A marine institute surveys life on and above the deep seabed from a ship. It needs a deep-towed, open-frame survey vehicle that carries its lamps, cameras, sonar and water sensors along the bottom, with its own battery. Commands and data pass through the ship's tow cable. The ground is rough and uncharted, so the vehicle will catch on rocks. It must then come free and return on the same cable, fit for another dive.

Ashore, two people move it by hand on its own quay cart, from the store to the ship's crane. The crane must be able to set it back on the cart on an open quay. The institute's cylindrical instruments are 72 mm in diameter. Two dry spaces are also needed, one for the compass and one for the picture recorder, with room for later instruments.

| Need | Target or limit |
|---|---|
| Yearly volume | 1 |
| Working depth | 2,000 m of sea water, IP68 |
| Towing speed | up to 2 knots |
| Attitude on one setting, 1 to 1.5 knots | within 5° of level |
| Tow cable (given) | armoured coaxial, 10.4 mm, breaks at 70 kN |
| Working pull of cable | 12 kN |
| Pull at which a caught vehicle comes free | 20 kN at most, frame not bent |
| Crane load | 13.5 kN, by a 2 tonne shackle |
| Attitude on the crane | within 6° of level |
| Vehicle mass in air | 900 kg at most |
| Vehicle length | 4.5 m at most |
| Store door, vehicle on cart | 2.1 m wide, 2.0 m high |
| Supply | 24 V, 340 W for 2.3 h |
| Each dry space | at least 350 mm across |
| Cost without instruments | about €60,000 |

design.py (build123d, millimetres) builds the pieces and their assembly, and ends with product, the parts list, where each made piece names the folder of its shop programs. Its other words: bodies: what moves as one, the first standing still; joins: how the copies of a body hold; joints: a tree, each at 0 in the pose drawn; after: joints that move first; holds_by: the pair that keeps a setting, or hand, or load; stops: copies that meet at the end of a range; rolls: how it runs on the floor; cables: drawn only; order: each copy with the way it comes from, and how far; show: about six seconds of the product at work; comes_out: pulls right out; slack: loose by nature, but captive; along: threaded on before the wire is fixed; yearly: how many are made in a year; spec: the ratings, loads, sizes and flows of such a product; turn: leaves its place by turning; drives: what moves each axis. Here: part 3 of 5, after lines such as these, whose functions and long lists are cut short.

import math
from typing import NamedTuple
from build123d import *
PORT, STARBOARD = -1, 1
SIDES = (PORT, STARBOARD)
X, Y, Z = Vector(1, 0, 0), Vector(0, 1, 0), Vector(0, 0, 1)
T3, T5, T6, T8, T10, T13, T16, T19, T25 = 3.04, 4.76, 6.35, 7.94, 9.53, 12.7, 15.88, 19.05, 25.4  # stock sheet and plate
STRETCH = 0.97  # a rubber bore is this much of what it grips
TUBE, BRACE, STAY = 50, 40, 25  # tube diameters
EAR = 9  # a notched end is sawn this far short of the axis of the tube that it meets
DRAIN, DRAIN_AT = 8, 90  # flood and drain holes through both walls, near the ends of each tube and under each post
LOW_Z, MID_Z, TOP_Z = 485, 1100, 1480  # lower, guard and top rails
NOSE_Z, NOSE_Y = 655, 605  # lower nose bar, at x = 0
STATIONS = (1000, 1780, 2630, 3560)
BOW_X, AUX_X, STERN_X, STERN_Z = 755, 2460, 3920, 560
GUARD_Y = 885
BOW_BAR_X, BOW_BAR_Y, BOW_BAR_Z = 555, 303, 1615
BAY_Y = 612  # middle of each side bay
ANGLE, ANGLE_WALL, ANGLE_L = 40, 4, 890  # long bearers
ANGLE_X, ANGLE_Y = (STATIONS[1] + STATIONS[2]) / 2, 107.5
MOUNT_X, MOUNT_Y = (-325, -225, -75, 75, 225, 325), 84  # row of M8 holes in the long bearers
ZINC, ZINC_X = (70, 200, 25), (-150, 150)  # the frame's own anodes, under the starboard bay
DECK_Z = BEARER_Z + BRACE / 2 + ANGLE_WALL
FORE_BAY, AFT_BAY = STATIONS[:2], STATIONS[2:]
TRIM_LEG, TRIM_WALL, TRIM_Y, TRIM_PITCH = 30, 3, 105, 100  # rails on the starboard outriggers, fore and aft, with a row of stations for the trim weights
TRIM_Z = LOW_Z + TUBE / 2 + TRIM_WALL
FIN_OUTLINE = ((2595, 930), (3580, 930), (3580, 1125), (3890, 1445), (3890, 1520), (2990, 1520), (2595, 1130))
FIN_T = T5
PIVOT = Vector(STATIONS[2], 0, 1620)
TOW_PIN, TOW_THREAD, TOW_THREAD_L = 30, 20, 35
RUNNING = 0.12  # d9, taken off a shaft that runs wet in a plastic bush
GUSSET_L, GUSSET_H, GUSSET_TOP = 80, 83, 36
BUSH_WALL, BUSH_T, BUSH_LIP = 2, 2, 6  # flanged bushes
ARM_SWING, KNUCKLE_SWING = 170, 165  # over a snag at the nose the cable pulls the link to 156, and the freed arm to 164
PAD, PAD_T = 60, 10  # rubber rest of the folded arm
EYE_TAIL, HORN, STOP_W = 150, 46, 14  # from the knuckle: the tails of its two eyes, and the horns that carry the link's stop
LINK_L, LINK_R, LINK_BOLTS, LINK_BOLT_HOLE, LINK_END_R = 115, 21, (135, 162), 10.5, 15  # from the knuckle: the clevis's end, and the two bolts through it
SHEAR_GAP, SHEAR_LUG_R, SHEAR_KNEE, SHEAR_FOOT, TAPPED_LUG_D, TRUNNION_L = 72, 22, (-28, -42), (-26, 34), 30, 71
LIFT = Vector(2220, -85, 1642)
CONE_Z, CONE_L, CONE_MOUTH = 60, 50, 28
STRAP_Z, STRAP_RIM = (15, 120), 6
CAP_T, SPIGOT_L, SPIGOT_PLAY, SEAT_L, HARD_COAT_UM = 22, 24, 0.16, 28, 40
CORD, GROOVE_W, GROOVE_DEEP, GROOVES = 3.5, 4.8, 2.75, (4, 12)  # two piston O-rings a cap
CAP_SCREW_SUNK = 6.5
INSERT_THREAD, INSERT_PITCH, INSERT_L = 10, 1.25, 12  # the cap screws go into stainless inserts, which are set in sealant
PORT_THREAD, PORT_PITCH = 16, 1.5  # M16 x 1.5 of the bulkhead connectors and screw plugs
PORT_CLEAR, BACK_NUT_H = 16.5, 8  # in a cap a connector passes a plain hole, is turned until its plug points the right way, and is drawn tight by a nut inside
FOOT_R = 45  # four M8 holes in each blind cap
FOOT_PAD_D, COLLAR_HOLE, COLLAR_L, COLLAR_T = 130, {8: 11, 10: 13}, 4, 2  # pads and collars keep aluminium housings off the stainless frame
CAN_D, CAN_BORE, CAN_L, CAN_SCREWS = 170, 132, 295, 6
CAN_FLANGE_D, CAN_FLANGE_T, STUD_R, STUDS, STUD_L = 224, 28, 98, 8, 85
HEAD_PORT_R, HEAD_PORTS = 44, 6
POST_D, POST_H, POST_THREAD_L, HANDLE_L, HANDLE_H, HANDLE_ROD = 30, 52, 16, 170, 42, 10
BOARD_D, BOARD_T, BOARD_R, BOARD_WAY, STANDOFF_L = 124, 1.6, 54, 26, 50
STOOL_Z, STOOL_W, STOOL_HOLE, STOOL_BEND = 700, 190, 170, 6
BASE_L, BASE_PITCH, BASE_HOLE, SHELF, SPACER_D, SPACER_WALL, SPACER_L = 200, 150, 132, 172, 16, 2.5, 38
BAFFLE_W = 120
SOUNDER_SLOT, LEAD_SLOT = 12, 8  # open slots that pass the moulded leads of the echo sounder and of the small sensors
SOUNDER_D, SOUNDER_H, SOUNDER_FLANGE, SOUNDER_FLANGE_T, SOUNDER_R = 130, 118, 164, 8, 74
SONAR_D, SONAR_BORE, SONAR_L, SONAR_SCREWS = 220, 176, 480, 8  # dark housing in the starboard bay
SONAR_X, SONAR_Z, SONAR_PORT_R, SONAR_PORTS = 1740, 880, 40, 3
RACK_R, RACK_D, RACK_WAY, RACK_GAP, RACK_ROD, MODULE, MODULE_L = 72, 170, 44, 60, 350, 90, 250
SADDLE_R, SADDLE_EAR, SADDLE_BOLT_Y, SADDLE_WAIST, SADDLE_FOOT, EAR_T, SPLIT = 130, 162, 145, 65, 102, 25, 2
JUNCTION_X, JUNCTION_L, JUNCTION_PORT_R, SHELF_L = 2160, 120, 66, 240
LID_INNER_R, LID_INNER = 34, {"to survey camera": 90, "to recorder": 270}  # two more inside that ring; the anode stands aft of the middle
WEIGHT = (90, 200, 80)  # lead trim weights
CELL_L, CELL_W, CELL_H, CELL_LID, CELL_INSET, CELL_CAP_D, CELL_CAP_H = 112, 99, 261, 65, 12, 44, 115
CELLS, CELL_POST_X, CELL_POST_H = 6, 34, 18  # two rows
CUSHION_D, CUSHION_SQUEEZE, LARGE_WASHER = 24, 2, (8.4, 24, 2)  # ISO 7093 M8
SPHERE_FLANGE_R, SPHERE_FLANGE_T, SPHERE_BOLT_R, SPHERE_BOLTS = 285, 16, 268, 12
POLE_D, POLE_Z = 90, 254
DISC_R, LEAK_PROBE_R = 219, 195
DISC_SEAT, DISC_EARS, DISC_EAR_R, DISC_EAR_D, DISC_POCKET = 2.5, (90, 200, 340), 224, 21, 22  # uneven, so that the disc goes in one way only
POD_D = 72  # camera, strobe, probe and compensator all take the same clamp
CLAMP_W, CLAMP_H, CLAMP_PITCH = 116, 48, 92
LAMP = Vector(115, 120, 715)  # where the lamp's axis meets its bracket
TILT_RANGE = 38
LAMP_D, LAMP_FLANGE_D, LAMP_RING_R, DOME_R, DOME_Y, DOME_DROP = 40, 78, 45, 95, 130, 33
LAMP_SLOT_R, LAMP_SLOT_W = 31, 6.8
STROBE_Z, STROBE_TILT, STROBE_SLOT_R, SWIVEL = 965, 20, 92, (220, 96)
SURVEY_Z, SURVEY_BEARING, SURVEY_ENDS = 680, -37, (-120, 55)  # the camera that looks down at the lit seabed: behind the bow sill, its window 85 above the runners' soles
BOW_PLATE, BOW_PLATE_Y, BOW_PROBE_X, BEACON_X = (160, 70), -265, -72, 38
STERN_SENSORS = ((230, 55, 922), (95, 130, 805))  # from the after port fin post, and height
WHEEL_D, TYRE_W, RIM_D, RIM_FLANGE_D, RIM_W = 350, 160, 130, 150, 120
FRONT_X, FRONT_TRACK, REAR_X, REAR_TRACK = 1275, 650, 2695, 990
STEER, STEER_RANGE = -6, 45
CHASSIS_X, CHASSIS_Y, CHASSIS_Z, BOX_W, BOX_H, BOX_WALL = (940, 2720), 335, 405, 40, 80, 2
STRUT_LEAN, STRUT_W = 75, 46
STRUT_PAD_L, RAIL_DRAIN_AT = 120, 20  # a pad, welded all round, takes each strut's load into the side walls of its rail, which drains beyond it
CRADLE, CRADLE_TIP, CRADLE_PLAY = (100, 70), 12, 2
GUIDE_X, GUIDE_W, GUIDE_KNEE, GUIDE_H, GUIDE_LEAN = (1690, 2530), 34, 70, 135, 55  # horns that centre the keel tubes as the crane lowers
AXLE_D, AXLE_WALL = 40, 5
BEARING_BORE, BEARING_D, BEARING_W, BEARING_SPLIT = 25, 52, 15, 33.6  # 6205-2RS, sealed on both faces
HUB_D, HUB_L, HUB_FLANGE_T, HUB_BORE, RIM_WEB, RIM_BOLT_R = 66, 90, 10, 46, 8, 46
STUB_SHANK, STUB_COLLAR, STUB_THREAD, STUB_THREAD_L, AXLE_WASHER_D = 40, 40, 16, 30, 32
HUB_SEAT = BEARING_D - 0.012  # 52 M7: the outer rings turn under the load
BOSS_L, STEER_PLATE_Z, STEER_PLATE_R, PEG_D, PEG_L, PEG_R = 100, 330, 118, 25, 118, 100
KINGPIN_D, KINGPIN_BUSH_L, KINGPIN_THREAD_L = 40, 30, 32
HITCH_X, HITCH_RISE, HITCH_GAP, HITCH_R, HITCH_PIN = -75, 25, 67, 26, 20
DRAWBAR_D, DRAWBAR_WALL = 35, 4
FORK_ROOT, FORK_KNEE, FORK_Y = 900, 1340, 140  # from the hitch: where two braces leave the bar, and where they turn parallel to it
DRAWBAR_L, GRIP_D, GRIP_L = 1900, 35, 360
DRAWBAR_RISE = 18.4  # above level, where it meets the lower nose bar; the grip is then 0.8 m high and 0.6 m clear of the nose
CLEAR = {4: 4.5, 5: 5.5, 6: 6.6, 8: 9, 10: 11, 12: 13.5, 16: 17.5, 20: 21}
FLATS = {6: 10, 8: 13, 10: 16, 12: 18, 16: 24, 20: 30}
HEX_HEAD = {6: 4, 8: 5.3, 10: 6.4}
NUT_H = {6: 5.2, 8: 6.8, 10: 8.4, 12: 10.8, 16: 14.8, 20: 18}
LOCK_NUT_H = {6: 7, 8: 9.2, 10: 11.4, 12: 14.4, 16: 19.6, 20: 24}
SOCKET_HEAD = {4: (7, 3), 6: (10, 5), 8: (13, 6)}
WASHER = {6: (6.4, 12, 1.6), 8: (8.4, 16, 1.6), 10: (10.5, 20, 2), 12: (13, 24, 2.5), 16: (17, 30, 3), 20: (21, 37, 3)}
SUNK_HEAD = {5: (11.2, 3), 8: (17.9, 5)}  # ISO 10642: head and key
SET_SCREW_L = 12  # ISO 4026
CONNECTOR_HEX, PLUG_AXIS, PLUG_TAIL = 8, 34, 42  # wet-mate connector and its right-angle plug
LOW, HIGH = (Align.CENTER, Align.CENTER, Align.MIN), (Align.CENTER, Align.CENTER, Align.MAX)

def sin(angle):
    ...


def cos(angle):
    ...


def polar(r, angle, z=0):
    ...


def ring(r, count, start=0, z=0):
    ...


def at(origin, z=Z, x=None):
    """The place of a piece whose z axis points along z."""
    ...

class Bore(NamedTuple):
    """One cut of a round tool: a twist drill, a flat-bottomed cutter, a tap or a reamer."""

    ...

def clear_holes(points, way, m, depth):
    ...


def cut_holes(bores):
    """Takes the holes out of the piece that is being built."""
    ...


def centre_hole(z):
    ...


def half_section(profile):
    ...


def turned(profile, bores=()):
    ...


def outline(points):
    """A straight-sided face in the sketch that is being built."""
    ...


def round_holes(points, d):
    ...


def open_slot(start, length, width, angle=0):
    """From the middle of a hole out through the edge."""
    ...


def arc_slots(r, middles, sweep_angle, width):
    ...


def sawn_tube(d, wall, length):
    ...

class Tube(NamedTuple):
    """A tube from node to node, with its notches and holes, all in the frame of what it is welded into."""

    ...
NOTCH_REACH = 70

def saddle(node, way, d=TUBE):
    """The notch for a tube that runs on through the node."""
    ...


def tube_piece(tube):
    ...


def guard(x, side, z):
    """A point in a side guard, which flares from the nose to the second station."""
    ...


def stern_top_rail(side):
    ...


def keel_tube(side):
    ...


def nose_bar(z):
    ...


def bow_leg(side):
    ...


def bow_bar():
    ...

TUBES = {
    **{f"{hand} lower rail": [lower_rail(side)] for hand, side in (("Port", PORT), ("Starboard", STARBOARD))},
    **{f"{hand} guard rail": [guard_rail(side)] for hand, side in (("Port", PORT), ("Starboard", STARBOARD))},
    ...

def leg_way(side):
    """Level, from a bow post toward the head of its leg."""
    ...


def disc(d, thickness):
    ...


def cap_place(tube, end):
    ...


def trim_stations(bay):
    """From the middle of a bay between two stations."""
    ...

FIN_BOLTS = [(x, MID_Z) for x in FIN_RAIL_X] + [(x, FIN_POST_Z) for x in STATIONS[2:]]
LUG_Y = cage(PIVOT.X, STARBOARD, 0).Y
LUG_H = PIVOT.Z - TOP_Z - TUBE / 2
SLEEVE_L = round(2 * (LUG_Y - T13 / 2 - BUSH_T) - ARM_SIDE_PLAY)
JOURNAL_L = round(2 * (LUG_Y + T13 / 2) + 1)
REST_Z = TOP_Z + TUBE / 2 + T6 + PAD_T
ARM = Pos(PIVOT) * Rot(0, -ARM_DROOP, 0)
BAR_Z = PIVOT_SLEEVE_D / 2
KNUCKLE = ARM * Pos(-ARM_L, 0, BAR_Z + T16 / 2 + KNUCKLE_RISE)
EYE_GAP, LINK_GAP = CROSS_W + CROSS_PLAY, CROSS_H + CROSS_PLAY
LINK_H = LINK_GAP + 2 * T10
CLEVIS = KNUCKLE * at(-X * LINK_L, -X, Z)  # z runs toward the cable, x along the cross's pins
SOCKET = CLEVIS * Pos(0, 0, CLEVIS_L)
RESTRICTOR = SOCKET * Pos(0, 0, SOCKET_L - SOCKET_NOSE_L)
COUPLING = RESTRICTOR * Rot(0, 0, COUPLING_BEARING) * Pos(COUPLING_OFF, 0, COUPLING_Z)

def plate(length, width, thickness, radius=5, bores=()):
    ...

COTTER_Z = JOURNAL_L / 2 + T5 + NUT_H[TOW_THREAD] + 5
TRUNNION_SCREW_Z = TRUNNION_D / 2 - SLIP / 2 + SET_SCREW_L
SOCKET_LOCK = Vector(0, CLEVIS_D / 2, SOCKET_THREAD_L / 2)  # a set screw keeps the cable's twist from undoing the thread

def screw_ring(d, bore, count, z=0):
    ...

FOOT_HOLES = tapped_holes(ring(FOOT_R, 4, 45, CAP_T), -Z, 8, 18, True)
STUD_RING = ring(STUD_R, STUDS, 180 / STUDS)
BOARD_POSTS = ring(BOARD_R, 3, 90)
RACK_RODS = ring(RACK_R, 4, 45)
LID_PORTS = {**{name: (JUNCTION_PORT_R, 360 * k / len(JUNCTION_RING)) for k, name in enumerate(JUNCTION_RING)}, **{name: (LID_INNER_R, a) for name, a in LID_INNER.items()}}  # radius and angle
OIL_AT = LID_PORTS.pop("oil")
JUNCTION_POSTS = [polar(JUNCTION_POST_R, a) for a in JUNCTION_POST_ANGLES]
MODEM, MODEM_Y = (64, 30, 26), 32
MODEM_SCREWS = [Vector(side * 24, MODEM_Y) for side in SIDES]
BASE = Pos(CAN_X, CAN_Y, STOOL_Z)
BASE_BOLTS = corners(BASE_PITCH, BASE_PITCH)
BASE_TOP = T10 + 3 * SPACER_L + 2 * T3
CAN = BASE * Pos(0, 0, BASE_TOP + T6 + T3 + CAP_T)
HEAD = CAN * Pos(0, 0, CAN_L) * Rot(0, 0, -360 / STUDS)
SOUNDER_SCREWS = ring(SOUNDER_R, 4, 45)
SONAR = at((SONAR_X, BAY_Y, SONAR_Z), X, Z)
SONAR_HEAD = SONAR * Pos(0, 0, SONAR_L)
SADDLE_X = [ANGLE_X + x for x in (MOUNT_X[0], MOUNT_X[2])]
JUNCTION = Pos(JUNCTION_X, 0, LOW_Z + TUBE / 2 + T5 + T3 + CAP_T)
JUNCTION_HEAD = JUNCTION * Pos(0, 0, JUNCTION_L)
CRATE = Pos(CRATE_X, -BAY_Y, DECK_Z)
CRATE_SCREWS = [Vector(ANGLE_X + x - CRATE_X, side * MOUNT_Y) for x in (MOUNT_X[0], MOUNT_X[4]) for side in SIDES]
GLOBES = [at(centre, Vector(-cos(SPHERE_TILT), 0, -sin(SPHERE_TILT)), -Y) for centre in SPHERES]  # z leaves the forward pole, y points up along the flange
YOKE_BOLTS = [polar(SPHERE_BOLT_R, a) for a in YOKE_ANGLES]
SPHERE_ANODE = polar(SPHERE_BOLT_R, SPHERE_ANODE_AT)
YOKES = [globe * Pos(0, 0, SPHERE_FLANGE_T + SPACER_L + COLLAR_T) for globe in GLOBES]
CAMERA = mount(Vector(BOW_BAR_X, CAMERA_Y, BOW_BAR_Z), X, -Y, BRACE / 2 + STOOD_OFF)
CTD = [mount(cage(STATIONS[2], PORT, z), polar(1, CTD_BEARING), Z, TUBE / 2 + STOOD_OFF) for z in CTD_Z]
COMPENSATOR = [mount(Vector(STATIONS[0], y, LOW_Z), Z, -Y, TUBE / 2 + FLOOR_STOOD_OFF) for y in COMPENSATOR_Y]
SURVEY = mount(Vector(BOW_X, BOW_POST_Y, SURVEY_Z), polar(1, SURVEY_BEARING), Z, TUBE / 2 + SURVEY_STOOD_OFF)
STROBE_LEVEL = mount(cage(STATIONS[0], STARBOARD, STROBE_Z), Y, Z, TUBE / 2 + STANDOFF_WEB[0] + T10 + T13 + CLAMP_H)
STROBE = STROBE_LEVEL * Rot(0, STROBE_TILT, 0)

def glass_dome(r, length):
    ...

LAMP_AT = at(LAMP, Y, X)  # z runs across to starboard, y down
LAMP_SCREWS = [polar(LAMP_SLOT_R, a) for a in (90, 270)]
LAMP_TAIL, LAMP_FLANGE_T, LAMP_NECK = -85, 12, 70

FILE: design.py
def make_lamp_bracket():
    bar = Vector(-LAMP.X, LAMP.Z - NOSE_Z)
    across = Vector(-bar.Y, bar.X).normalized() * 22
    with BuildPart() as bracket:
        with BuildSketch():
            Circle(LAMP_RING_R)
            outline([across * 1.6, bar + across, bar - across, -across * 1.6])
            round_holes([bar], TUBE)
            Circle(LAMP_D / 2 + 0.15, mode=Mode.SUBTRACT)
            arc_slots(LAMP_SLOT_R, (90 + TILT_RANGE / 2, 270 + TILT_RANGE / 2), TILT_RANGE, LAMP_SLOT_W)
        extrude(amount=T10)
    return bracket.part


def make_lamp_body():
    r = LAMP_D / 2
    profile = [(0, LAMP_TAIL), (11, LAMP_TAIL, 2), (11, LAMP_TAIL + 25), (r, LAMP_TAIL + 25, 2), (r, T10), (LAMP_FLANGE_D / 2, T10), (LAMP_FLANGE_D / 2, T10 + LAMP_FLANGE_T, 1), (r, T10 + LAMP_FLANGE_T), (r, LAMP_NECK), (0, LAMP_NECK)]
    return turned(profile, [Bore(p + Z * T10, Z, 6, LAMP_FLANGE_T) for p in LAMP_SCREWS])


def make_lamp_reflector():
    with BuildPart() as dome:
        with Locations(at((0, DOME_DROP, DOME_Y), -Y, Y.cross(Z))):
            Sphere(DOME_R, arc_size1=0, align=LOW)
            Sphere(DOME_R - 2, arc_size1=0, align=LOW, mode=Mode.SUBTRACT)
        Cylinder(LAMP_D / 2, LAMP_NECK, align=LOW, mode=Mode.SUBTRACT)
    return dome.part


def make_lamp_bulb():
    return glass_dome(18, 85)


CAMERA_ENDS, FLASH_Z, FLASH_H = (-70, 156), 100, 125


def make_bow_camera():
    r, (back, front) = POD_D / 2, CAMERA_ENDS
    with BuildPart() as camera:
        revolve(half_section([(0, back + 4), (r - 12, back + 4), (r - 8, back), (r, back, 2), (r, front, 2), (r - 6, front), (r - 6, front - 3), (13, front - 3), (13, front + 26, 2), (0, front + 26)]), axis=Axis.Z)
        with Locations(at(Z * FLASH_Z, -X)):  # its flash head
            Cylinder(24, 58, align=LOW)
            Cylinder(16, FLASH_H, align=LOW)
    return camera.part


def make_survey_camera():
    """Its window is sunk in its lower end."""
    r, (window, top) = POD_D / 2, SURVEY_ENDS
    return turned([(0, window + 4), (r - 12, window + 4), (r - 8, window), (r, window, 2), (r, top, 2), (10, top), (10, top + 14, 2), (0, top + 14)])


CTD_ENDS, CTD_RING = (-80, 370), (85, 62)


def make_ctd_probe():
    r, (foot, top), (ring_z, ring_y) = POD_D / 2, CTD_ENDS, CTD_RING
    with BuildPart() as probe:
        revolve(half_section([(0, foot), (r, foot, 4), (r, 222, 4), (22, 222), (22, top - 25), (18, top, 6), (0, top)]), axis=Axis.Z)
        with Locations(at((0, ring_y, ring_z), X)):  # inductive conductivity cell
            Cylinder(40, 30)
            Cylinder(20, 30, mode=Mode.SUBTRACT)
    return probe.part


COMPENSATOR_ENDS = (-330, 190)


def make_oil_compensator():
    r, (back, front) = POD_D / 2, COMPENSATOR_ENDS
    return turned([(0, back), (r, back, 5), (r, front - 130), (r + 6, front - 130), (r + 6, front - 116), (24, front - 116), (24, front - 20), (10, front - 10), (10, front), (0, front)])


BOW_DECK = Pos(BOW_BAR_X, BOW_PLATE_Y, BOW_BAR_Z + BRACE / 2)


def make_bow_plate():
    with BuildPart() as deck:
        with BuildSketch():
            with Locations(((BOW_PROBE_X + BEACON_X) / 2, 0)):
                RectangleRounded(*BOW_PLATE, 8)
            round_holes([(BOW_PROBE_X, 0)], CLEAR[16])
            open_slot((BOW_PROBE_X, 0), BOW_PLATE[0], LEAD_SLOT, 180)
            round_holes([(BEACON_X, 0)], CLEAR[10])
        extrude(amount=T6)
    return deck.part


STEM_L = 34  # threaded stem of the small instruments; nut and washer ride captive on the lead, which drops into the bracket's slot


def make_bow_probe():
    return turned([(0, -STEM_L), (8, -STEM_L, 1), (8, 0), (18, 0), (18, 10), (15, 10), (15, 62), (18, 62), (18, 125, 5), (0, 125)])


def make_beacon_aerial():
    return turned([(0, -STEM_L + 10), (5, -STEM_L + 10, 1), (5, 0), (11, 0), (11, 16), (6, 24), (6, 150, 2), (0, 150)])


def make_stern_sensor():
    return turned([(0, -STEM_L), (8, -STEM_L, 1), (8, 0), (22, 0), (22, 16), (30, 40), (30, 56, 3), (0, 56)])


def sensor_bracket(x, y):
    """From the fin post, at the origin, to the sensor."""
    reach = math.hypot(x, y)
    with BuildPart() as bracket:
        with BuildSketch():
            with Locations((reach, 0)):
                Circle(22)
            Rectangle(reach, 44, align=(Align.MIN, Align.CENTER))
            Circle(TUBE / 2, mode=Mode.SUBTRACT)
            round_holes([(reach, 0)], CLEAR[16])
            open_slot((reach, 0), reach, LEAD_SLOT)
        extrude(amount=T10)
    return bracket.part


def make_long_sensor_bracket():
    return sensor_bracket(*STERN_SENSORS[0][:2])


def make_short_sensor_bracket():
    return sensor_bracket(*STERN_SENSORS[1][:2])


SENSOR_BRACKETS = [at(guard(STATIONS[3], PORT, z), Z, Vector(x, y)) for x, y, z in STERN_SENSORS]
SENSORS = [Pos(guard(STATIONS[3], PORT, z) + Vector(x, y)) for x, y, z in STERN_SENSORS]


# ================================================================ Cart

AXLE_Z = WHEEL_D / 2
FRONT = Pos(FRONT_X, 0, AXLE_Z) * Rot(0, 0, STEER)
REAR = Pos(REAR_X, 0, AXLE_Z)
WHEELS = [axle * at(Y * side * track / 2, Y * side, X) for axle, track in ((FRONT, FRONT_TRACK), (REAR, REAR_TRACK)) for side in SIDES]  # z points outboard
CHASSIS_LOW, CHASSIS_TOP = CHASSIS_Z - BOX_H / 2, CHASSIS_Z + BOX_H / 2
CROSS_L = 2 * CHASSIS_Y - BOX_W
KINGPIN_SEAT = CHASSIS_Z - BOSS_L / 2 - BUSH_T - AXLE_Z
KINGPIN_TOP = KINGPIN_SEAT + BOSS_L + 2 * BUSH_T + 0.5
HITCH = FRONT * Pos(HITCH_X * cos(HITCH_RISE), 0, -HITCH_X * sin(HITCH_RISE))
DRAWBAR_DROOP = math.degrees(math.asin((HITCH.position.Z - GRIP_D / 2) / DRAWBAR_L))
DRAWBAR = HITCH * Rot(0, -DRAWBAR_DROOP, 0)
DRAWBAR_LIFT = round(DRAWBAR_DROOP + DRAWBAR_RISE, 1)
BOLSTER_HOLES = [Bore(Vector(x, 0, BOX_H / 2), -Z, d, BOX_H, "flat") for x, d in ((0, TUBE), (PEG_R, PEG_D))]  # boss and peg are welded in both walls
RAIL_L = CHASSIS_X[1] - CHASSIS_X[0]
STRUT_TOP = CHASSIS_LOW - T5


def box_tube(width, length, bores=()):
    with BuildPart() as box:
        with BuildSketch(Plane.YZ):
            RectangleRounded(width, BOX_H, 2 * BOX_WALL)
            RectangleRounded(width - 2 * BOX_WALL, BOX_H - 2 * BOX_WALL, BOX_WALL, mode=Mode.SUBTRACT)
        extrude(amount=length / 2, both=True)
        cut_holes(bores)
    return box.part


def box_drains(length, from_end=DRAIN_AT):
    return [Bore(Vector(side * (length / 2 - from_end), 0, -BOX_H / 2), Z, DRAIN, BOX_H / 4) for side in SIDES]


RAIL_DRAINS = box_drains(RAIL_L, RAIL_DRAIN_AT)


def make_chassis_rail():
    return box_tube(BOX_W, RAIL_L, RAIL_DRAINS)


def make_rail_cap():
    return plate(BOX_W, BOX_H, T3, 2 * BOX_WALL)


def make_chassis_cross():
    return box_tube(BOX_W, CROSS_L, box_drains(CROSS_L))


def make_bolster():
    return box_tube(BOX_H, CROSS_L, BOLSTER_HOLES + box_drains(CROSS_L))


def make_cradle():
    """A 90 degree vee that leads a tube of the vehicle's floor down into its seat."""
    (foot, top), r = CRADLE, (TUBE + CRADLE_PLAY) / 2
    seat = Vector(0, LOW_Z - CHASSIS_TOP + CRADLE_PLAY / 2)
    flank = seat + polar(r, -45)
    mouth = flank.X + top - flank.Y
    with BuildPart() as cradle:
        with BuildSketch():
            half = [(foot / 2, 0), (mouth + CRADLE_TIP, top), (mouth, top), (flank.X, flank.Y)]
            outline(half + [(-x, y) for x, y in half[::-1]])
            round_holes([seat], 2 * r)
        extrude(amount=T13)
    return cradle.part


def make_guide_horn():
    """Its +x edge faces a keel tube."""
    edge = GUIDE_W / 2
    with BuildPart() as horn:
        with BuildSketch():
            outline([(-edge, 0), (edge, 0), (edge, GUIDE_KNEE), (edge - GUIDE_LEAN, GUIDE_H), (edge - GUIDE_LEAN - 12, GUIDE_H - 10), (-edge, GUIDE_KNEE - 14)])
        extrude(amount=T10)
    return horn.part


def make_strut_pad():
    return plate(STRUT_PAD_L, BOX_W, T5)


def make_axle_strut():
    top = STRUT_TOP - AXLE_Z
    with BuildPart() as strut:
        with BuildSketch():
            Circle(AXLE_D / 2 + 13)
            outline([(-STRUT_W / 2, 0), (STRUT_W / 2, 0), (STRUT_W * 0.8 - STRUT_LEAN, top), (-STRUT_W * 0.8 - STRUT_LEAN, top)])
            Circle(AXLE_D / 2 + 0.15, mode=Mode.SUBTRACT)
        extrude(amount=T13)
    return strut.part


def axle_length(track):
    return track - HUB_L - 2 * STUB_COLLAR


def axle_vent(track):
    return [Bore(Vector(AXLE_D / 2, 0, axle_length(track) / 3), -X, 4, AXLE_D / 2)]


def axle_tube(track):
    with BuildPart() as axle:
        with BuildSketch():
            Circle(AXLE_D / 2)
            Circle(AXLE_D / 2 - AXLE_WALL, mode=Mode.SUBTRACT)
        extrude(amount=axle_length(track))
        cut_holes(axle_vent(track))
    return axle.part


def make_front_axle():
    return axle_tube(FRONT_TRACK)


def make_rear_axle():
    return axle_tube(REAR_TRACK)


# z = 0 is the shoulder of the inner bearing
STUB_PROFILE = [(0, -STUB_COLLAR - STUB_SHANK), (AXLE_D / 2 - AXLE_WALL - 0.25, -STUB_COLLAR - STUB_SHANK, 1), (AXLE_D / 2 - AXLE_WALL - 0.25, -STUB_COLLAR), (AXLE_D / 2, -STUB_COLLAR, 1), (AXLE_D / 2, -6, 1), (16, -6), (16, 0),
                (BEARING_BORE / 2, 0), (BEARING_BORE / 2, HUB_L - 1, 1), (STUB_THREAD / 2, HUB_L - 1), (STUB_THREAD / 2, HUB_L + STUB_THREAD_L, 1.2), *centre_hole(HUB_L + STUB_THREAD_L)]


def make_stub_axle():
    return turned(STUB_PROFILE)


HUB_PROFILE = [(HUB_BORE / 2, BEARING_W - HUB_L / 2), (HUB_SEAT / 2, BEARING_W - HUB_L / 2), (HUB_SEAT / 2, -HUB_L / 2, 0.7), (HUB_D / 2, -HUB_L / 2, 1), (HUB_D / 2, -HUB_FLANGE_T / 2), (RIM_D / 2, -HUB_FLANGE_T / 2)]
HUB_PROFILE += [(r, -z, *c) for r, z, *c in HUB_PROFILE[::-1]]
RIM_BOLTS = ring(RIM_BOLT_R, 4, 45)
HUB_HOLES = clear_holes([p + Z * HUB_FLANGE_T / 2 for p in RIM_BOLTS], -Z, 8, HUB_FLANGE_T)
RIM_HALF_W = (RIM_W - HUB_FLANGE_T) / 2
RIM_PROFILE = [(HUB_D / 2 + 0.1, 0, 0.7), (RIM_D / 2, 0), (RIM_D / 2, RIM_HALF_W), (RIM_FLANGE_D / 2, RIM_HALF_W, 1.5), (RIM_FLANGE_D / 2, RIM_HALF_W + 7, 2), (RIM_D / 2 - 3, RIM_HALF_W + 7),
               (RIM_D / 2 - 7, RIM_WEB), (HUB_D / 2 + 0.1, RIM_WEB)]
RIM_HOLES = clear_holes(RIM_BOLTS, Z, 8, RIM_WEB)


def make_hub():
    return turned(HUB_PROFILE, HUB_HOLES)


def make_rim_half():
    return turned(RIM_PROFILE, RIM_HOLES)


BEARING_SPACER_PROFILE = [(13, 0, 0.5), (16, 0, 0.5), (16, HUB_L - 2 * BEARING_W, 0.5), (13, HUB_L - 2 * BEARING_W, 0.5)]


def make_bearing_spacer():
    return turned(BEARING_SPACER_PROFILE)


def make_axle_washer():
    with BuildPart() as washer:
        with BuildSketch():
            Circle(AXLE_WASHER_D / 2)
            Circle(CLEAR[STUB_THREAD] / 2, mode=Mode.SUBTRACT)
        extrude(amount=T6)
    return washer.part


def make_tyre():
    tall = (WHEEL_D - RIM_D) / 2
    with BuildPart() as tyre:
        with BuildSketch(Plane.XZ):
            with Locations((RIM_D / 2 + tall / 2, 0)):
                RectangleRounded(tall, TYRE_W, tall * 0.38)
            with Locations((STRETCH * RIM_D / 2, 0)):
                Rectangle(26, RIM_W, align=(Align.MIN, Align.CENTER))
            with Locations((RIM_FLANGE_D / 2 - 10, RIM_W), (RIM_FLANGE_D / 2 - 10, -RIM_W)):
                Rectangle(20.4, RIM_W, mode=Mode.SUBTRACT)  # room for the rim's flanges
        revolve(axis=Axis.Z)
    return tyre.part


def make_bearing_inner_ring():
    return turned([(BEARING_BORE / 2, 0, 0.8), (BEARING_SPLIT / 2, 0), (BEARING_SPLIT / 2, BEARING_W), (BEARING_BORE / 2, BEARING_W, 0.8)])


def make_bearing_outer_ring():
    return turned([(BEARING_SPLIT / 2 + 0.1, 0), (BEARING_D / 2, 0, 0.8), (BEARING_D / 2, BEARING_W, 0.8), (BEARING_SPLIT / 2 + 0.1, BEARING_W)])


KINGPIN_PROFILE = [(0, EAR), (TUBE / 2, EAR), (TUBE / 2, KINGPIN_SEAT, 1), ((KINGPIN_D - RUNNING) / 2, KINGPIN_SEAT), ((KINGPIN_D - RUNNING) / 2, KINGPIN_TOP, 1), (TOW_THREAD / 2, KINGPIN_TOP),
                   (TOW_THREAD / 2, KINGPIN_TOP + KINGPIN_THREAD_L, 1.5), *centre_hole(KINGPIN_TOP + KINGPIN_THREAD_L)]
KINGPIN_HOLES = [saddle(Vector(), Y, AXLE_D)]


def make_kingpin():
    return turned(KINGPIN_PROFILE, KINGPIN_HOLES)


BOSS_BORE = KINGPIN_D + 2 * BUSH_WALL


def boss_profile(stock=0):
    r = BOSS_BORE / 2 - stock
    return [(r, -BOSS_L / 2, 0.5 + stock), (TUBE / 2, -BOSS_L / 2), (TUBE / 2, BOSS_L / 2), (r, BOSS_L / 2, 0.5 + stock)]


def make_kingpin_boss():
    """Bored through to H7 for both bushes once it is welded into the bolster, whose seams lie over their seats."""
    return turned(boss_profile())


def make_steering_stop():
    """Two horns, between which the bolster's peg has the steering's range."""
    edge = STEER_RANGE + math.degrees(math.asin(PEG_D / 2 / PEG_R))
    with BuildPart() as stop:
        with BuildSketch():
            for side in SIDES:
                outline([(0, 0), polar(STEER_PLATE_R, 90 + side * edge), polar(STEER_PLATE_R, 90 + side * (edge + 14)), polar(38, 90 + side * (edge + 60))])
            Circle(40)
            Circle(TUBE / 2 + 0.15, mode=Mode.SUBTRACT)
        extrude(amount=T10)
    return stop.part


def make_steering_peg():
    return disc(PEG_D, PEG_L)


def make_hitch_lug():
    with BuildPart() as lug:
        with BuildSketch():
            with Locations((HITCH_X, 0)):
                Circle(HITCH_R)
            outline([(HITCH_X, -HITCH_R), (-EAR, -17), (-EAR, 17), (HITCH_X, HITCH_R)])
            Circle(AXLE_D / 2, mode=Mode.SUBTRACT)
            round_holes([(HITCH_X, 0)], HITCH_PIN + 0.3)
        extrude(amount=T10)
    return lug.part


EYE_WALL = 7


def make_drawbar_eye():
    return sawn_tube(DRAWBAR_D, EYE_WALL, HITCH_GAP - 1)


def drawbar_brace(side):
    root, knee, tip = -X * FORK_ROOT, Vector(-FORK_KNEE, side * FORK_Y), Vector(-DRAWBAR_L, side * FORK_Y)
    return Tube((root, knee, tip), STAY, Z * side, (saddle(root, X, DRAWBAR_D)._replace(depth=3 * NOTCH_REACH, at=root + X * NOTCH_REACH, way=-X), saddle(tip, Y, GRIP_D)), floods=False)


CART_TUBES = {
    "Drawbar": [Tube((Vector(), -X * DRAWBAR_L), DRAWBAR_D, Z, (saddle(Vector(), Y, DRAWBAR_D), saddle(-X * DRAWBAR_L, Y, GRIP_D)), (7, 7), floods=False)],
    "Drawbar grip": [Tube(tuple(Vector(-DRAWBAR_L, side * GRIP_L / 2) for side in SIDES), GRIP_D, Z, (), (0, 0), floods=False)],
    "Drawbar brace": [drawbar_brace(side) for side in SIDES],
}


def make_drawbar():
    return tube_piece(CART_TUBES["Drawbar"][0])


def make_drawbar_grip():
    return tube_piece(CART_TUBES["Drawbar grip"][0])


def make_grip_cap():
    return disc(GRIP_D, T3)


def make_drawbar_brace():
    return tube_piece(CART_TUBES["Drawbar brace"][0])


# ================================================================ Standard parts


def hexagon(flats, height, z=0):
    """A hexagon with chamfered corners, standing on z."""
    with BuildPart() as piece:
        with BuildSketch(Plane.XY.offset(z)):
            RegularPolygon(flats / 2, 6, major_radius=False)
        extrude(amount=height)
        edge = 0.06 * flats
        revolve(half_section([(0, z), (flats / 2, z), (0.6 * flats, z + 1.3 * edge), (0.6 * flats, z + height - 1.3 * edge), (flats / 2, z + height), (0, z + height)]), axis=Axis.Z, mode=Mode.INTERSECT)
    return piece.part


def make_hex_bolt(m, length):
    with BuildPart() as bolt:
        add(hexagon(FLATS[m], HEX_HEAD[m]))
        revolve(half_section([(0, -length), (m / 2, -length, 0.6), (m / 2, 0), (0, 0)]), axis=Axis.Z)
    return bolt.part


def make_flange_bolt(length):
    with BuildPart() as bolt:
        add(hexagon(FLATS[8], 8))
        revolve(half_section([(0, -length), (4, -length, 0.6), (4, 0), (9, 0), (9, 1.2), (6, 2.4), (0, 2.4)]), axis=Axis.Z)
    return bolt.part


def keyed(profile, key, top, deep):
    with BuildPart() as screw:
        revolve(half_section(profile), axis=Axis.Z)
        with BuildSketch(Plane.XY.offset(top)):
            RegularPolygon(key / 2, 6, major_radius=False)
        extrude(amount=-deep, mode=Mode.SUBTRACT)
    return screw.part


def make_cap_screw(m, length):
    head, key = SOCKET_HEAD[m]
    return keyed([(0, -length), (m / 2, -length, 0.5), (m / 2, 0), (head / 2, 0), (head / 2, m, m / 12), (0, m)], key, m, 0.55 * m)


def make_countersunk_screw(m, length):
    head, key = SUNK_HEAD[m]
    return keyed([(0, -length), (m / 2, -length, m / 10), (m / 2, (m - head) / 2), (head / 2, 0), (0, 0)], key, 0, 0.7 * key)


def make_nut(m, locking=True):
    with BuildPart() as nut:
        add(hexagon(FLATS[m], NUT_H[m]))
        if locking:
            with Locations(Z * NUT_H[m]):
                Cone(0.47 * FLATS[m], 0.4 * FLATS[m], LOCK_NUT_H[m] - NUT_H[m], align=LOW)
        Cylinder(m / 2, 4 * m, mode=Mode.SUBTRACT)
    return nut.part


def make_washer(m):
    bore, d, t = WASHER[m]
    return sawn_tube(d, (d - bore) / 2, t)


def make_large_washer():
    bore, d, t = LARGE_WASHER
    return sawn_tube(d, (d - bore) / 2, t)


def make_stud(m, length):
    return turned([(0, -length), (m / 2, -length, 0.6), (m / 2, 0), (0, 0)])


def make_dowel():
    return turned([(0, 0), (6, 0, 1.2), (6, 20, 1.2), (0, 20)])


def make_o_ring(bore, cord):
    with BuildPart() as seal:
        Torus((bore + cord) / 2, cord / 2)
    return seal.part


def make_bush(bore, length):
    r = bore / 2
    return turned([(r, BUSH_T - length), (r + BUSH_WALL, BUSH_T - length, 0.8), (r + BUSH_WALL, 0), (r + BUSH_LIP, 0), (r + BUSH_LIP, BUSH_T), (r, BUSH_T, 0.6)])


def make_set_screw(m):
    return keyed([(0, -SET_SCREW_L), (m / 2, -SET_SCREW_L, 0.6), (m / 2, 0), (0, 0)], m / 2, 0, 4.7)


def make_clevis_pin(length):
    r = HITCH_PIN / 2
    return turned([(0, -length), (r - 1.6, -length), (r, 4 - length), (r, 0), (15, 0), (15, 5, 2), (0, 5)], [Bore(Vector(r, 0, 8 - length), -X, 5, HITCH_PIN)])


def make_split_pin():
    """ISO 1234, 5 x 32, opened behind a 20 mm pin whose axis runs along y; the eye stands on z = 0."""
    d, gap, bend, opened = 4.5, 0.05, 4.5, 60
    with BuildPart() as pin:
        for side, tail in ((1, 11), (-1, 7)):
            with BuildSketch() as wire:
                Circle(d / 2)
                with Locations((side * (gap - d), 0)):
                    Rectangle(2 * d, 2 * d, mode=Mode.SUBTRACT)
            knee = (side * (gap + bend - bend * cos(opened)), -HITCH_PIN - bend * sin(opened))
            with BuildLine(Plane.XZ) as leg:
                Line((side * gap, 2), (side * gap, -HITCH_PIN))
                TangentArc((side * gap, -HITCH_PIN), knee, tangent=(0, -1))
                Line(knee, (knee[0] + side * tail * sin(opened), knee[1] - tail * cos(opened)))
            sweep(wire.sketch.moved(Pos(0, 0, 2)), path=leg.line)
        with Locations(at(Z * 5, Y)):
            Cylinder(4.5, 3.6)
            Cylinder(2.3, 3.6, mode=Mode.SUBTRACT)
    return pin.part


HEXAGON_STANDOFF_MALE_M = 4  # both threads, major diameter

HEXAGON_STANDOFF_MALE_PITCH = 0.7  # thread pitch
HEXAGON_STANDOFF_MALE_L = STANDOFF_L  # length of the hexagon, the height that it gives
HEXAGON_STANDOFF_MALE_STUD = 8  # stud length
HEXAGON_STANDOFF_MALE_AF = 7  # width across flats
HEXAGON_STANDOFF_MALE_DEPTH = 8  # female thread depth


def make_hexagon_standoff_male_standoff():
    up, down = (Align.CENTER, Align.CENTER, Align.MIN), (Align.CENTER, Align.CENTER, Align.MAX)
    with BuildPart() as standoff:
        Cylinder(0.59 * HEXAGON_STANDOFF_MALE_AF, HEXAGON_STANDOFF_MALE_L, align=up)
        chamfer(standoff.edges().filter_by(GeomType.CIRCLE), 0.08 * HEXAGON_STANDOFF_MALE_AF)  # turned ends, which cut the hexagon's corners
        with BuildSketch():
            RegularPolygon(HEXAGON_STANDOFF_MALE_AF / 2, 6, major_radius=False, rotation=30)
        extrude(amount=HEXAGON_STANDOFF_MALE_L, mode=Mode.INTERSECT)
        with Locations((0, 0, HEXAGON_STANDOFF_MALE_L)):
            Cylinder(HEXAGON_STANDOFF_MALE_M / 2, HEXAGON_STANDOFF_MALE_DEPTH, align=down, mode=Mode.SUBTRACT)  # female thread, at its major diameter
        Cylinder(HEXAGON_STANDOFF_MALE_M / 2 - 0.65 * HEXAGON_STANDOFF_MALE_PITCH, 1.5 * HEXAGON_STANDOFF_MALE_PITCH, align=down)  # undercut
        with Locations((0, 0, -1.5 * HEXAGON_STANDOFF_MALE_PITCH)):
            Cylinder(HEXAGON_STANDOFF_MALE_M / 2, HEXAGON_STANDOFF_MALE_STUD - 1.5 * HEXAGON_STANDOFF_MALE_PITCH, align=down)  # stud
        chamfer(standoff.edges().group_by(Axis.Z)[0], 0.6 * HEXAGON_STANDOFF_MALE_PITCH)
    return standoff.part


CONNECTOR_L = 58


def make_connector():
    """Wet-mate bulkhead connector, M16 x 1.5, with its face seal."""
    with BuildPart() as connector:
        add(hexagon(24, CONNECTOR_HEX))
        revolve(half_section([(0, -CONNECTOR_L), (PORT_THREAD / 2, -CONNECTOR_L, 1), (PORT_THREAD / 2, CONNECTOR_HEX + 16, 1), (0, CONNECTOR_HEX + 16)]), axis=Axis.Z)
    return connector.part


def make_back_nut():
    with BuildPart() as nut:
        add(hexagon(FLATS[PORT_THREAD], BACK_NUT_H))
        Hole(PORT_THREAD / 2)
    return nut.part


def make_thread_insert():
    return turned([(3, -INSERT_L), (INSERT_THREAD / 2, -INSERT_L, 0.6), (INSERT_THREAD / 2, 0), (3, 0, 0.4)])


def make_plug():
    """Moulded right-angle plug, in the frame of its connector; the cable leaves along x."""
    grip = STRETCH * PORT_THREAD / 2
    with BuildPart() as plug:
        revolve(half_section([(grip, CONNECTOR_HEX), (12, CONNECTOR_HEX), (12, PLUG_AXIS + 10, 4), (0, PLUG_AXIS + 10), (0, CONNECTOR_HEX + 16), (grip, CONNECTOR_HEX + 16)]), axis=Axis.Z)
        with Locations(at(Z * PLUG_AXIS, X)):
            Cone(9, 6, PLUG_TAIL, align=LOW)
    return plug.part


def make_purge_plug():
    return keyed([(0, -12), (PORT_THREAD / 2, -12, 1), (PORT_THREAD / 2, 0), (11, 0), (11, 4, 0.6), (0, 4)], 8, 4, 7)


def make_hose_nipple():
    with BuildPart() as nipple:
        add(hexagon(22, CONNECTOR_HEX))
        revolve(half_section([(0, -12), (PORT_THREAD / 2, -12, 1), (PORT_THREAD / 2, 0), (5, 0), (5, PLUG_AXIS, 1), (0, PLUG_AXIS)]), axis=Axis.Z)
        cut_holes([Bore(Z * PLUG_AXIS, -Z, 6, PLUG_AXIS + 12)])
    return nipple.part


# ================================================================ Where each copy stands

FLIP = Rot(180, 0, 0)


def side_on(origin, thickness=0):
    """The place of a plate that stands fore and aft, with its middle on origin."""
    return at(Vector(origin) + Y * thickness / 2, -Y, X)


def spread(place, points, z=0):
    return [place * Pos(Vector(p) + Z * z) for p in points]


def lifted(places, z):
    return [p * Pos(0, 0, z) for p in places]


def bolted(name, seats, m, *grips):
    """Bolt, two washers and lock nut at each seat; z points out of the work on the side of the head. One grip holds for all seats, or each has its own."""
    w, backs = WASHER[m][2], [s * Pos(0, 0, -grip) * FLIP for s, grip in zip(seats, grips * len(seats))]
    return {f"{name} bolt": lifted(seats, w), f"{name} washer": seats + backs, f"{name} nut": lifted(backs, w)}


def nutted(name, seats, m):
    return {f"{name} washer": seats, f"{name} nut": lifted(seats, WASHER[m][2])}


def seals(*caps):
    return [cap * Pos(0, 0, -z - GROOVE_W / 2) for cap in caps for z in GROOVES]


def cap_screws(cap, d, bore, count):
    return spread(cap, screw_ring(d, bore, count), CAP_T - CAP_SCREW_SUNK)


def inserts(cap, d, bore, count):
    """In the barrel's rim, under a cap's screws."""
    return spread(cap, screw_ring(d, bore, count))


def port_place(cap, r, angle):
    """x points away from the cap's middle."""
    return cap * Rot(0, 0, angle) * Pos(r, 0, CAP_T)


def port_places(cap, r, count):
    return [port_place(cap, r, 360 * k / count) for k in range(count)]


def cotter(pin, length):
    return pin * at(Vector(HITCH_PIN / 2, 0, 8 - length), X, Y)


FOOT_CAP, SONAR_BLIND, JUNCTION_BLIND = CAN * FLIP, SONAR * FLIP, JUNCTION * FLIP
HEAD_PORT = port_places(HEAD, HEAD_PORT_R, HEAD_PORTS)
SONAR_PORT = port_places(SONAR_HEAD, SONAR_PORT_R, SONAR_PORTS)
SCREWED_CAPS = [(FOOT_CAP, CAN_D, CAN_BORE, CAN_SCREWS), *[(cap, SONAR_D, SONAR_BORE, SONAR_SCREWS) for cap in (SONAR_BLIND, SONAR_HEAD, JUNCTION_BLIND, JUNCTION_HEAD)]]
AFT_HALVES = [globe * Rot(0, 180, 0) for globe in GLOBES]
HALVES = [half for pair in zip(GLOBES, AFT_HALVES) for half in pair]
CONNECTORS = {  # by the cable that each takes
    "battery": HEAD_PORT[0],
    "trunk": HEAD_PORT[1] * Rot(0, 0, -15),
    "strobe": HEAD_PORT[2] * Rot(0, 0, 15),
    "lamp": HEAD_PORT[3],
    "sonar line": SONAR_PORT[2],
    "sounder": SONAR_PORT[1],
    **{name: port_place(JUNCTION_HEAD, *p) for name, p in LID_PORTS.items()},
    "sphere": AFT_HALVES[0] * Pos(0, 0, POLE_Z),  # these two are screwed in: each stands alone, and its plug may point any way
    "recorder": AFT_HALVES[1] * Pos(0, 0, POLE_Z) * Rot(0, 0, 180),
}
OIL_PORT = port_place(JUNCTION_HEAD, *OIL_AT)
TIER = STANDOFF_L + BOARD_T
BOARDS = [HEAD * Pos(0, 0, -SPIGOT_L - k * TIER) for k in (1, 2, 3)] + [JUNCTION_HEAD * Pos(0, 0, -SPIGOT_L - TIER)]
CHASSIS_DISC = HEAD * Pos(0, 0, -SPIGOT_L - 3 * TIER - STANDOFF_L - T3)
RACK = SONAR_HEAD * Pos(0, 0, -SPIGOT_L) * FLIP  # z runs into the housing
DISC_BACKS = [globe * Pos(0, 0, -DISC_SEAT) * Rot(0, 180, 0) for globe in GLOBES]  # z runs into the after half
CELL_AT = [CRATE * Pos(side * (k - (CELLS - 1) / 2) * CELL_L, side * CELL_W / 2, T8) for side in SIDES for k in range(CELLS)]  # in the order of the series
MOUNTS = [CAMERA, *CTD, *COMPENSATOR, STROBE, SURVEY]
QUADRANT = STROBE_LEVEL * Rot(0, TILT_RANGE / 2, 0) * at(-Y * (CLAMP_H + T13 + T10), Y, X)
LAMP_SEATS = [LAMP_AT * at(p, -Z) for p in LAMP_SCREWS]
SWIVEL_SEATS = spread(QUADRANT, [X * side * STROBE_SLOT_R for side in SIDES], T10 + T13)
PIVOT_ENDS = [at(PIVOT + Y * side * JOURNAL_L / 2, Y * side, Z) for side in SIDES]
SHEAR = KNUCKLE.position
HITCH_PIN_AT = HITCH * at(-Y * (HITCH_GAP / 2 + T10), -Y, Z)
LIFT_SHACKLE = at(LIFT, -Y, -X)  # laid forward
BEARINGS = [w * Pos(0, 0, z) for w in WHEELS for z in (-HUB_L / 2, HUB_L / 2 - BEARING_W)]
BOSS = Pos(FRONT_X, 0, CHASSIS_Z)
JUNCTION_SHELF = Pos(JUNCTION_X, 0, LOW_Z + TUBE / 2)
# They balance the battery; as drawn, one stands on the forward rails and three on the long bearers
WEIGHTS = [Pos(sum(FORE_BAY) / 2 + trim_stations(FORE_BAY)[-1], BAY_Y, TRIM_Z)] + [Pos(ANGLE_X + x, BAY_Y, DECK_Z) for x in MOUNT_X[3:]]
WEIGHT_GRIPS = [WEIGHT[2] + wall for wall in (TRIM_WALL, ANGLE_WALL, ANGLE_WALL, ANGLE_WALL) for _ in SIDES]
CRATE_SEATS = spread(CRATE, CRATE_SCREWS, T8)
FOOT_SEATS = [p * FLIP for p in spread(BASE, ring(FOOT_R, 4, 45), BASE_TOP) + spread(JUNCTION_SHELF, ring(FOOT_R, 4, 45))]
YOKE_SEATS = [p for yoke in YOKES for p in spread(yoke, YOKE_BOLTS, T10)]
HANDLE_POST = HEAD * Rot(0, 0, 180 / HEAD_PORTS) * Pos(0, 0, CAP_T)  # set between two ports, so that every plug lifts past the handle

AT = {
    **{name: [t.place for t in tubes] for name, tubes in TUBES.items()},
    **{name: [DRAWBAR * t.place for t in tubes] for name, tubes in CART_TUBES.items()},
    "Tube cap": [cap_place(t, end) for t in (nose_bar(NOSE_Z), nose_bar(TOP_Z), keel_tube(PORT), keel_tube(STARBOARD)) for end in (0, 1)] + [cap_place(stern_top_rail(side), 1) for side in SIDES],
    "Brace cap": [cap_place(bow_bar(), end) for end in (0, 1)],
    "Long bearer": [Pos(ANGLE_X, side * BAY_Y, DECK_Z - ANGLE_WALL) * Rot(0, 0, turn) * Pos(0, -ANGLE_Y, 0) for side in SIDES for turn in (0, 180)],
    **{f"{name} trim rail": [Pos(sum(bay) / 2, BAY_Y, TRIM_Z - TRIM_WALL) * Rot(0, 0, turn) * Pos(0, -TRIM_Y, 0) for turn in (0, 180)] for name, bay in (("Fore", FORE_BAY), ("Aft", AFT_BAY))},
    "Bow gusset": [at(bow_leg(side).nodes[0], leg_way(side).cross(Z), leg_way(side)) * Pos(0, 0, -T8 / 2) for side in SIDES],
    "Fin": [side_on((FIN_OUTLINE[0][0], side * (GUARD_Y + TUBE / 2 + FIN_T / 2), FIN_OUTLINE[0][1]), FIN_T) for side in SIDES],
    **bolted("Fin", [at((x, side * (GUARD_Y + TUBE / 2 + FIN_T), z), Y * side) for side in SIDES for x, z in FIN_BOLTS], 8, TUBE + FIN_T),
    "Fin sleeve": [at((x, side * GUARD_Y - TUBE / 2, z), Y) for side in SIDES for x, z in FIN_BOLTS],
    # tow gear
    "Tow lug": [side_on(PIVOT + Y * side * LUG_Y, T13) for side in SIDES],
    "Lug gusset": [at((PIVOT.X + side * T10 / 2, side * (LUG_Y - T13 / 2), PIVOT.Z - LUG_H), -X * side, -Y * side) for side in SIDES],
    "Rest plate": [Pos(AUX_X - 20, 0, TOP_Z + TUBE / 2)],
    "Rest pad": [Pos(AUX_X - 20, 0, REST_Z - PAD_T)],
    "Tow pin": [at(PIVOT, Y, Z)],
    "Thrust washer": PIVOT_ENDS + [FRONT * Pos(0, 0, KINGPIN_TOP)],
    "Pivot nut": lifted(PIVOT_ENDS, T5),
    "Pivot sleeve": [at(PIVOT, Y)],
    "Pivot bush": [at(PIVOT + Y * side * SLEEVE_L / 2, Y * side) for side in SIDES],
    "Tow bar": [ARM * Pos(0, 0, BAR_Z)],
    "Lifting eye": [side_on(LIFT, T16)],
    "Lifting shackle": [LIFT_SHACKLE],
    "Lifting pin": [LIFT_SHACKLE],
    "Tow web": [ARM * side_on((0, 0, 0), T13)],
    "Stop dog": [Pos(PIVOT) * Rot(0, -ARM_SWING, 0) * side_on(Y * side * (LUG_Y - T13 / 2 - GUSSET_TOP / 2), T13) for side in SIDES],
    "Knuckle eye": [KNUCKLE * side_on(Y * side * (EYE_GAP + T13) / 2, T13) for side in SIDES],
    "Knuckle stop": [KNUCKLE * Pos(STOP_W / 2 - HORN, 0, -LINK_H / 2 - T10)],
    "Trunnion": [at(SHEAR, Y)],
    "Trunnion screw": [KNUCKLE * Pos(0, side * (EYE_GAP + T13) / 2, TRUNNION_SCREW_Z) for side in SIDES],
    "Shear lug": [side_on(SHEAR + Y * side * (SHEAR_GAP + T19) / 2, T19) for side in SIDES],
    "Tapped lug": [at(SHEAR + Y * (SHEAR_GAP / 2 + T19), Y)],
    "Shear bolt": [at(SHEAR + Y * (SHEAR_GAP / 2 + T19 + T13), -Y)],
    "Link cross": [KNUCKLE],
    "Link cheek": [KNUCKLE * Pos(0, 0, z) for z in (-LINK_H / 2, LINK_GAP / 2)],
    **bolted("Link", [KNUCKLE * Pos(-x, 0, LINK_H / 2) for x in LINK_BOLTS], 10, LINK_H),
    "Clevis": [CLEVIS],
    "Socket screw": [SOCKET * at(SOCKET_LOCK, Y)],
    "Cable socket": [SOCKET],
    "Socket cone": [SOCKET * Pos(0, 0, CONE_Z)],
    "Bend restrictor": [RESTRICTOR],
    "Cable coupling": [COUPLING],
    "Coupling strap": [COUPLING * Pos(0, 0, z) for z in STRAP_Z],
    "Pin washer": [HITCH_PIN_AT * Pos(0, 0, -HITCH_GAP - 2 * T10) * FLIP],
    "Split pin": [at(PIVOT + Y * side * COTTER_Z + Z * TOW_THREAD / 2, Z, X) for side in SIDES] + [cotter(HITCH_PIN_AT, 100)],
    # pressure housings
    "Electronics barrel": [CAN],
    "Head cap": [HEAD],
    "Foot cap": [FOOT_CAP],
    "Small cap seal": seals(FOOT_CAP, HEAD),
    "Large cap seal": seals(SONAR_BLIND, SONAR_HEAD, JUNCTION_BLIND, JUNCTION_HEAD),
    "Cap screw": [p for cap in SCREWED_CAPS for p in cap_screws(*cap)],
    "Thread insert": [p for cap in SCREWED_CAPS for p in inserts(*cap)],
    "Head stud": spread(HEAD, STUD_RING, STUD_L - CAN_FLANGE_T),
    **nutted("Head", spread(HEAD, STUD_RING, CAP_T), 12),
    "Handle post": [HANDLE_POST],
    "Handle": [HANDLE_POST * side_on(Z * (POST_H + HANDLE_ROD / 2))],
    "Connector": list(CONNECTORS.values()),
    "Back nut": [c * Pos(0, 0, -CAP_T - SPIGOT_L) * FLIP for c in CONNECTORS.values()][:-2],
    "Plug": list(CONNECTORS.values()),
    "Purge plug": [HEAD_PORT[4], JUNCTION_HEAD * Pos(0, 0, CAP_T), SONAR_PORT[0], *lifted(GLOBES, POLE_Z)],
    "Anode": [HEAD_PORT[5], JUNCTION_HEAD * Pos(LID_INNER_R, 0, CAP_T), SONAR_BLIND * Pos(FOOT_HOLES[0].at), *[half * Pos(SPHERE_ANODE + Z * SPHERE_FLANGE_T) for half in HALVES]],
    "Hose nipple": [OIL_PORT],
    "Standoff": [HEAD * Pos(p - Z * (SPIGOT_L + k * TIER)) * FLIP for k in range(4) for p in BOARD_POSTS] + [JUNCTION_HEAD * Pos(p - Z * SPIGOT_L) * FLIP for p in JUNCTION_POSTS],
    "Relay board": BOARDS[:1],
    "Power board": BOARDS[1:2],
    "Command board": BOARDS[2:3],
    "Chassis disc": [CHASSIS_DISC],
    "Cable modem": [CHASSIS_DISC * Pos(0, MODEM_Y, T3)],
    "Chassis screw": [CHASSIS_DISC * Pos(p) * FLIP for p in (*BOARD_POSTS, *MODEM_SCREWS)],
    "Leak probe": [CAN * Pos(0, 0, SPIGOT_L), *[back * Pos(0, -LEAK_PROBE_R, 0) for back in DISC_BACKS]],
    "Stool": [BASE],
    "Base plate": [BASE],
    "Base shelf": [BASE * Pos(0, 0, T10 + SPACER_L + k * (SPACER_L + T3)) for k in (0, 1)],
    "Base top": [BASE * Pos(0, 0, BASE_TOP)],
    "Baffle": [BASE * at((-BASE_L / 2, (STOOL_W - BAFFLE_W) / 2 - 10, BASE_TOP / 2), -X, Y)],
    "Spacer": [p for k in range(3) for p in spread(BASE, BASE_BOLTS, T10 + k * (SPACER_L + T3))] + [p for globe in GLOBES for p in spread(globe, YOKE_BOLTS, SPHERE_FLANGE_T)],
    **bolted("Base", spread(BASE, BASE_BOLTS, BASE_TOP + T6), 10, BASE_TOP + T6 + T5),
    "Insulating pad": [BASE * Pos(0, 0, BASE_TOP + T6), JUNCTION_SHELF * Pos(0, 0, T5)],
    "Foot collar": FOOT_SEATS,
    "Foot screw": lifted(FOOT_SEATS, COLLAR_T),
    "Echo sounder": [BASE],
    "Sounder screw": [p * FLIP for p in spread(BASE, SOUNDER_SCREWS, -SOUNDER_FLANGE_T)],
    "Sonar barrel": [SONAR],
    "Sonar cap": [SONAR_HEAD],
    "Blind cap": [SONAR_BLIND, JUNCTION_BLIND],
    "Rack rod": spread(RACK, RACK_RODS, RACK_ROD - 14),
    "Rack spacer": spread(RACK, RACK_RODS),
    "Rack disc": [RACK * Pos(0, 0, z) for z in (RACK_GAP, RACK_GAP + T5 + MODULE_L)],
    "Sonar transceiver": [RACK * Pos(0, 0, RACK_GAP + T5)],
    **nutted("Rack", spread(RACK, RACK_RODS, RACK_GAP + 2 * T5 + MODULE_L), 8),
    "Sonar saddle": [at((x + T25 / 2, BAY_Y, SONAR_Z), -X, Y) for x in SADDLE_X],
    "Sonar strap": [at((x - T25 / 2, BAY_Y, SONAR_Z), X, Y) for x in SADDLE_X],
    **bolted("Saddle", [Pos(x, BAY_Y + side * MOUNT_Y, DECK_Z + EAR_T) for x in SADDLE_X for side in SIDES], 8, EAR_T + ANGLE_WALL),
    "Strap bolt": [Pos(x, BAY_Y + side * SADDLE_BOLT_Y, SONAR_Z + SPLIT / 2 + EAR_T) for x in SADDLE_X for side in SIDES],
    "Junction shelf": [JUNCTION_SHELF],
    "Junction barrel": [JUNCTION],
    "Junction lid": [JUNCTION_HEAD],
    "Junction board": BOARDS[3:],
    "Board screw": [p * FLIP for p in spread(BOARDS[3], JUNCTION_POSTS)],
    "Trim weight": WEIGHTS,
    **bolted("Weight", [w * Pos(0, side * MOUNT_Y, WEIGHT[2]) for w in WEIGHTS for side in SIDES], 8, *WEIGHT_GRIPS),
    "Frame anode": [Pos(ANGLE_X + x, BAY_Y, DECK_Z - ANGLE_WALL - ZINC[2]) for x in ZINC_X],
    **bolted("Anode", [Pos(ANGLE_X + x, BAY_Y + side * MOUNT_Y, DECK_Z) for x in ZINC_X for side in SIDES], 8, ZINC[2] + ANGLE_WALL),
    # battery
    "Crate floor": [CRATE],
    "Crate wall": [CRATE * Pos(0, 0, T8) * Rot(0, 0, turn) for turn in (0, 180)],
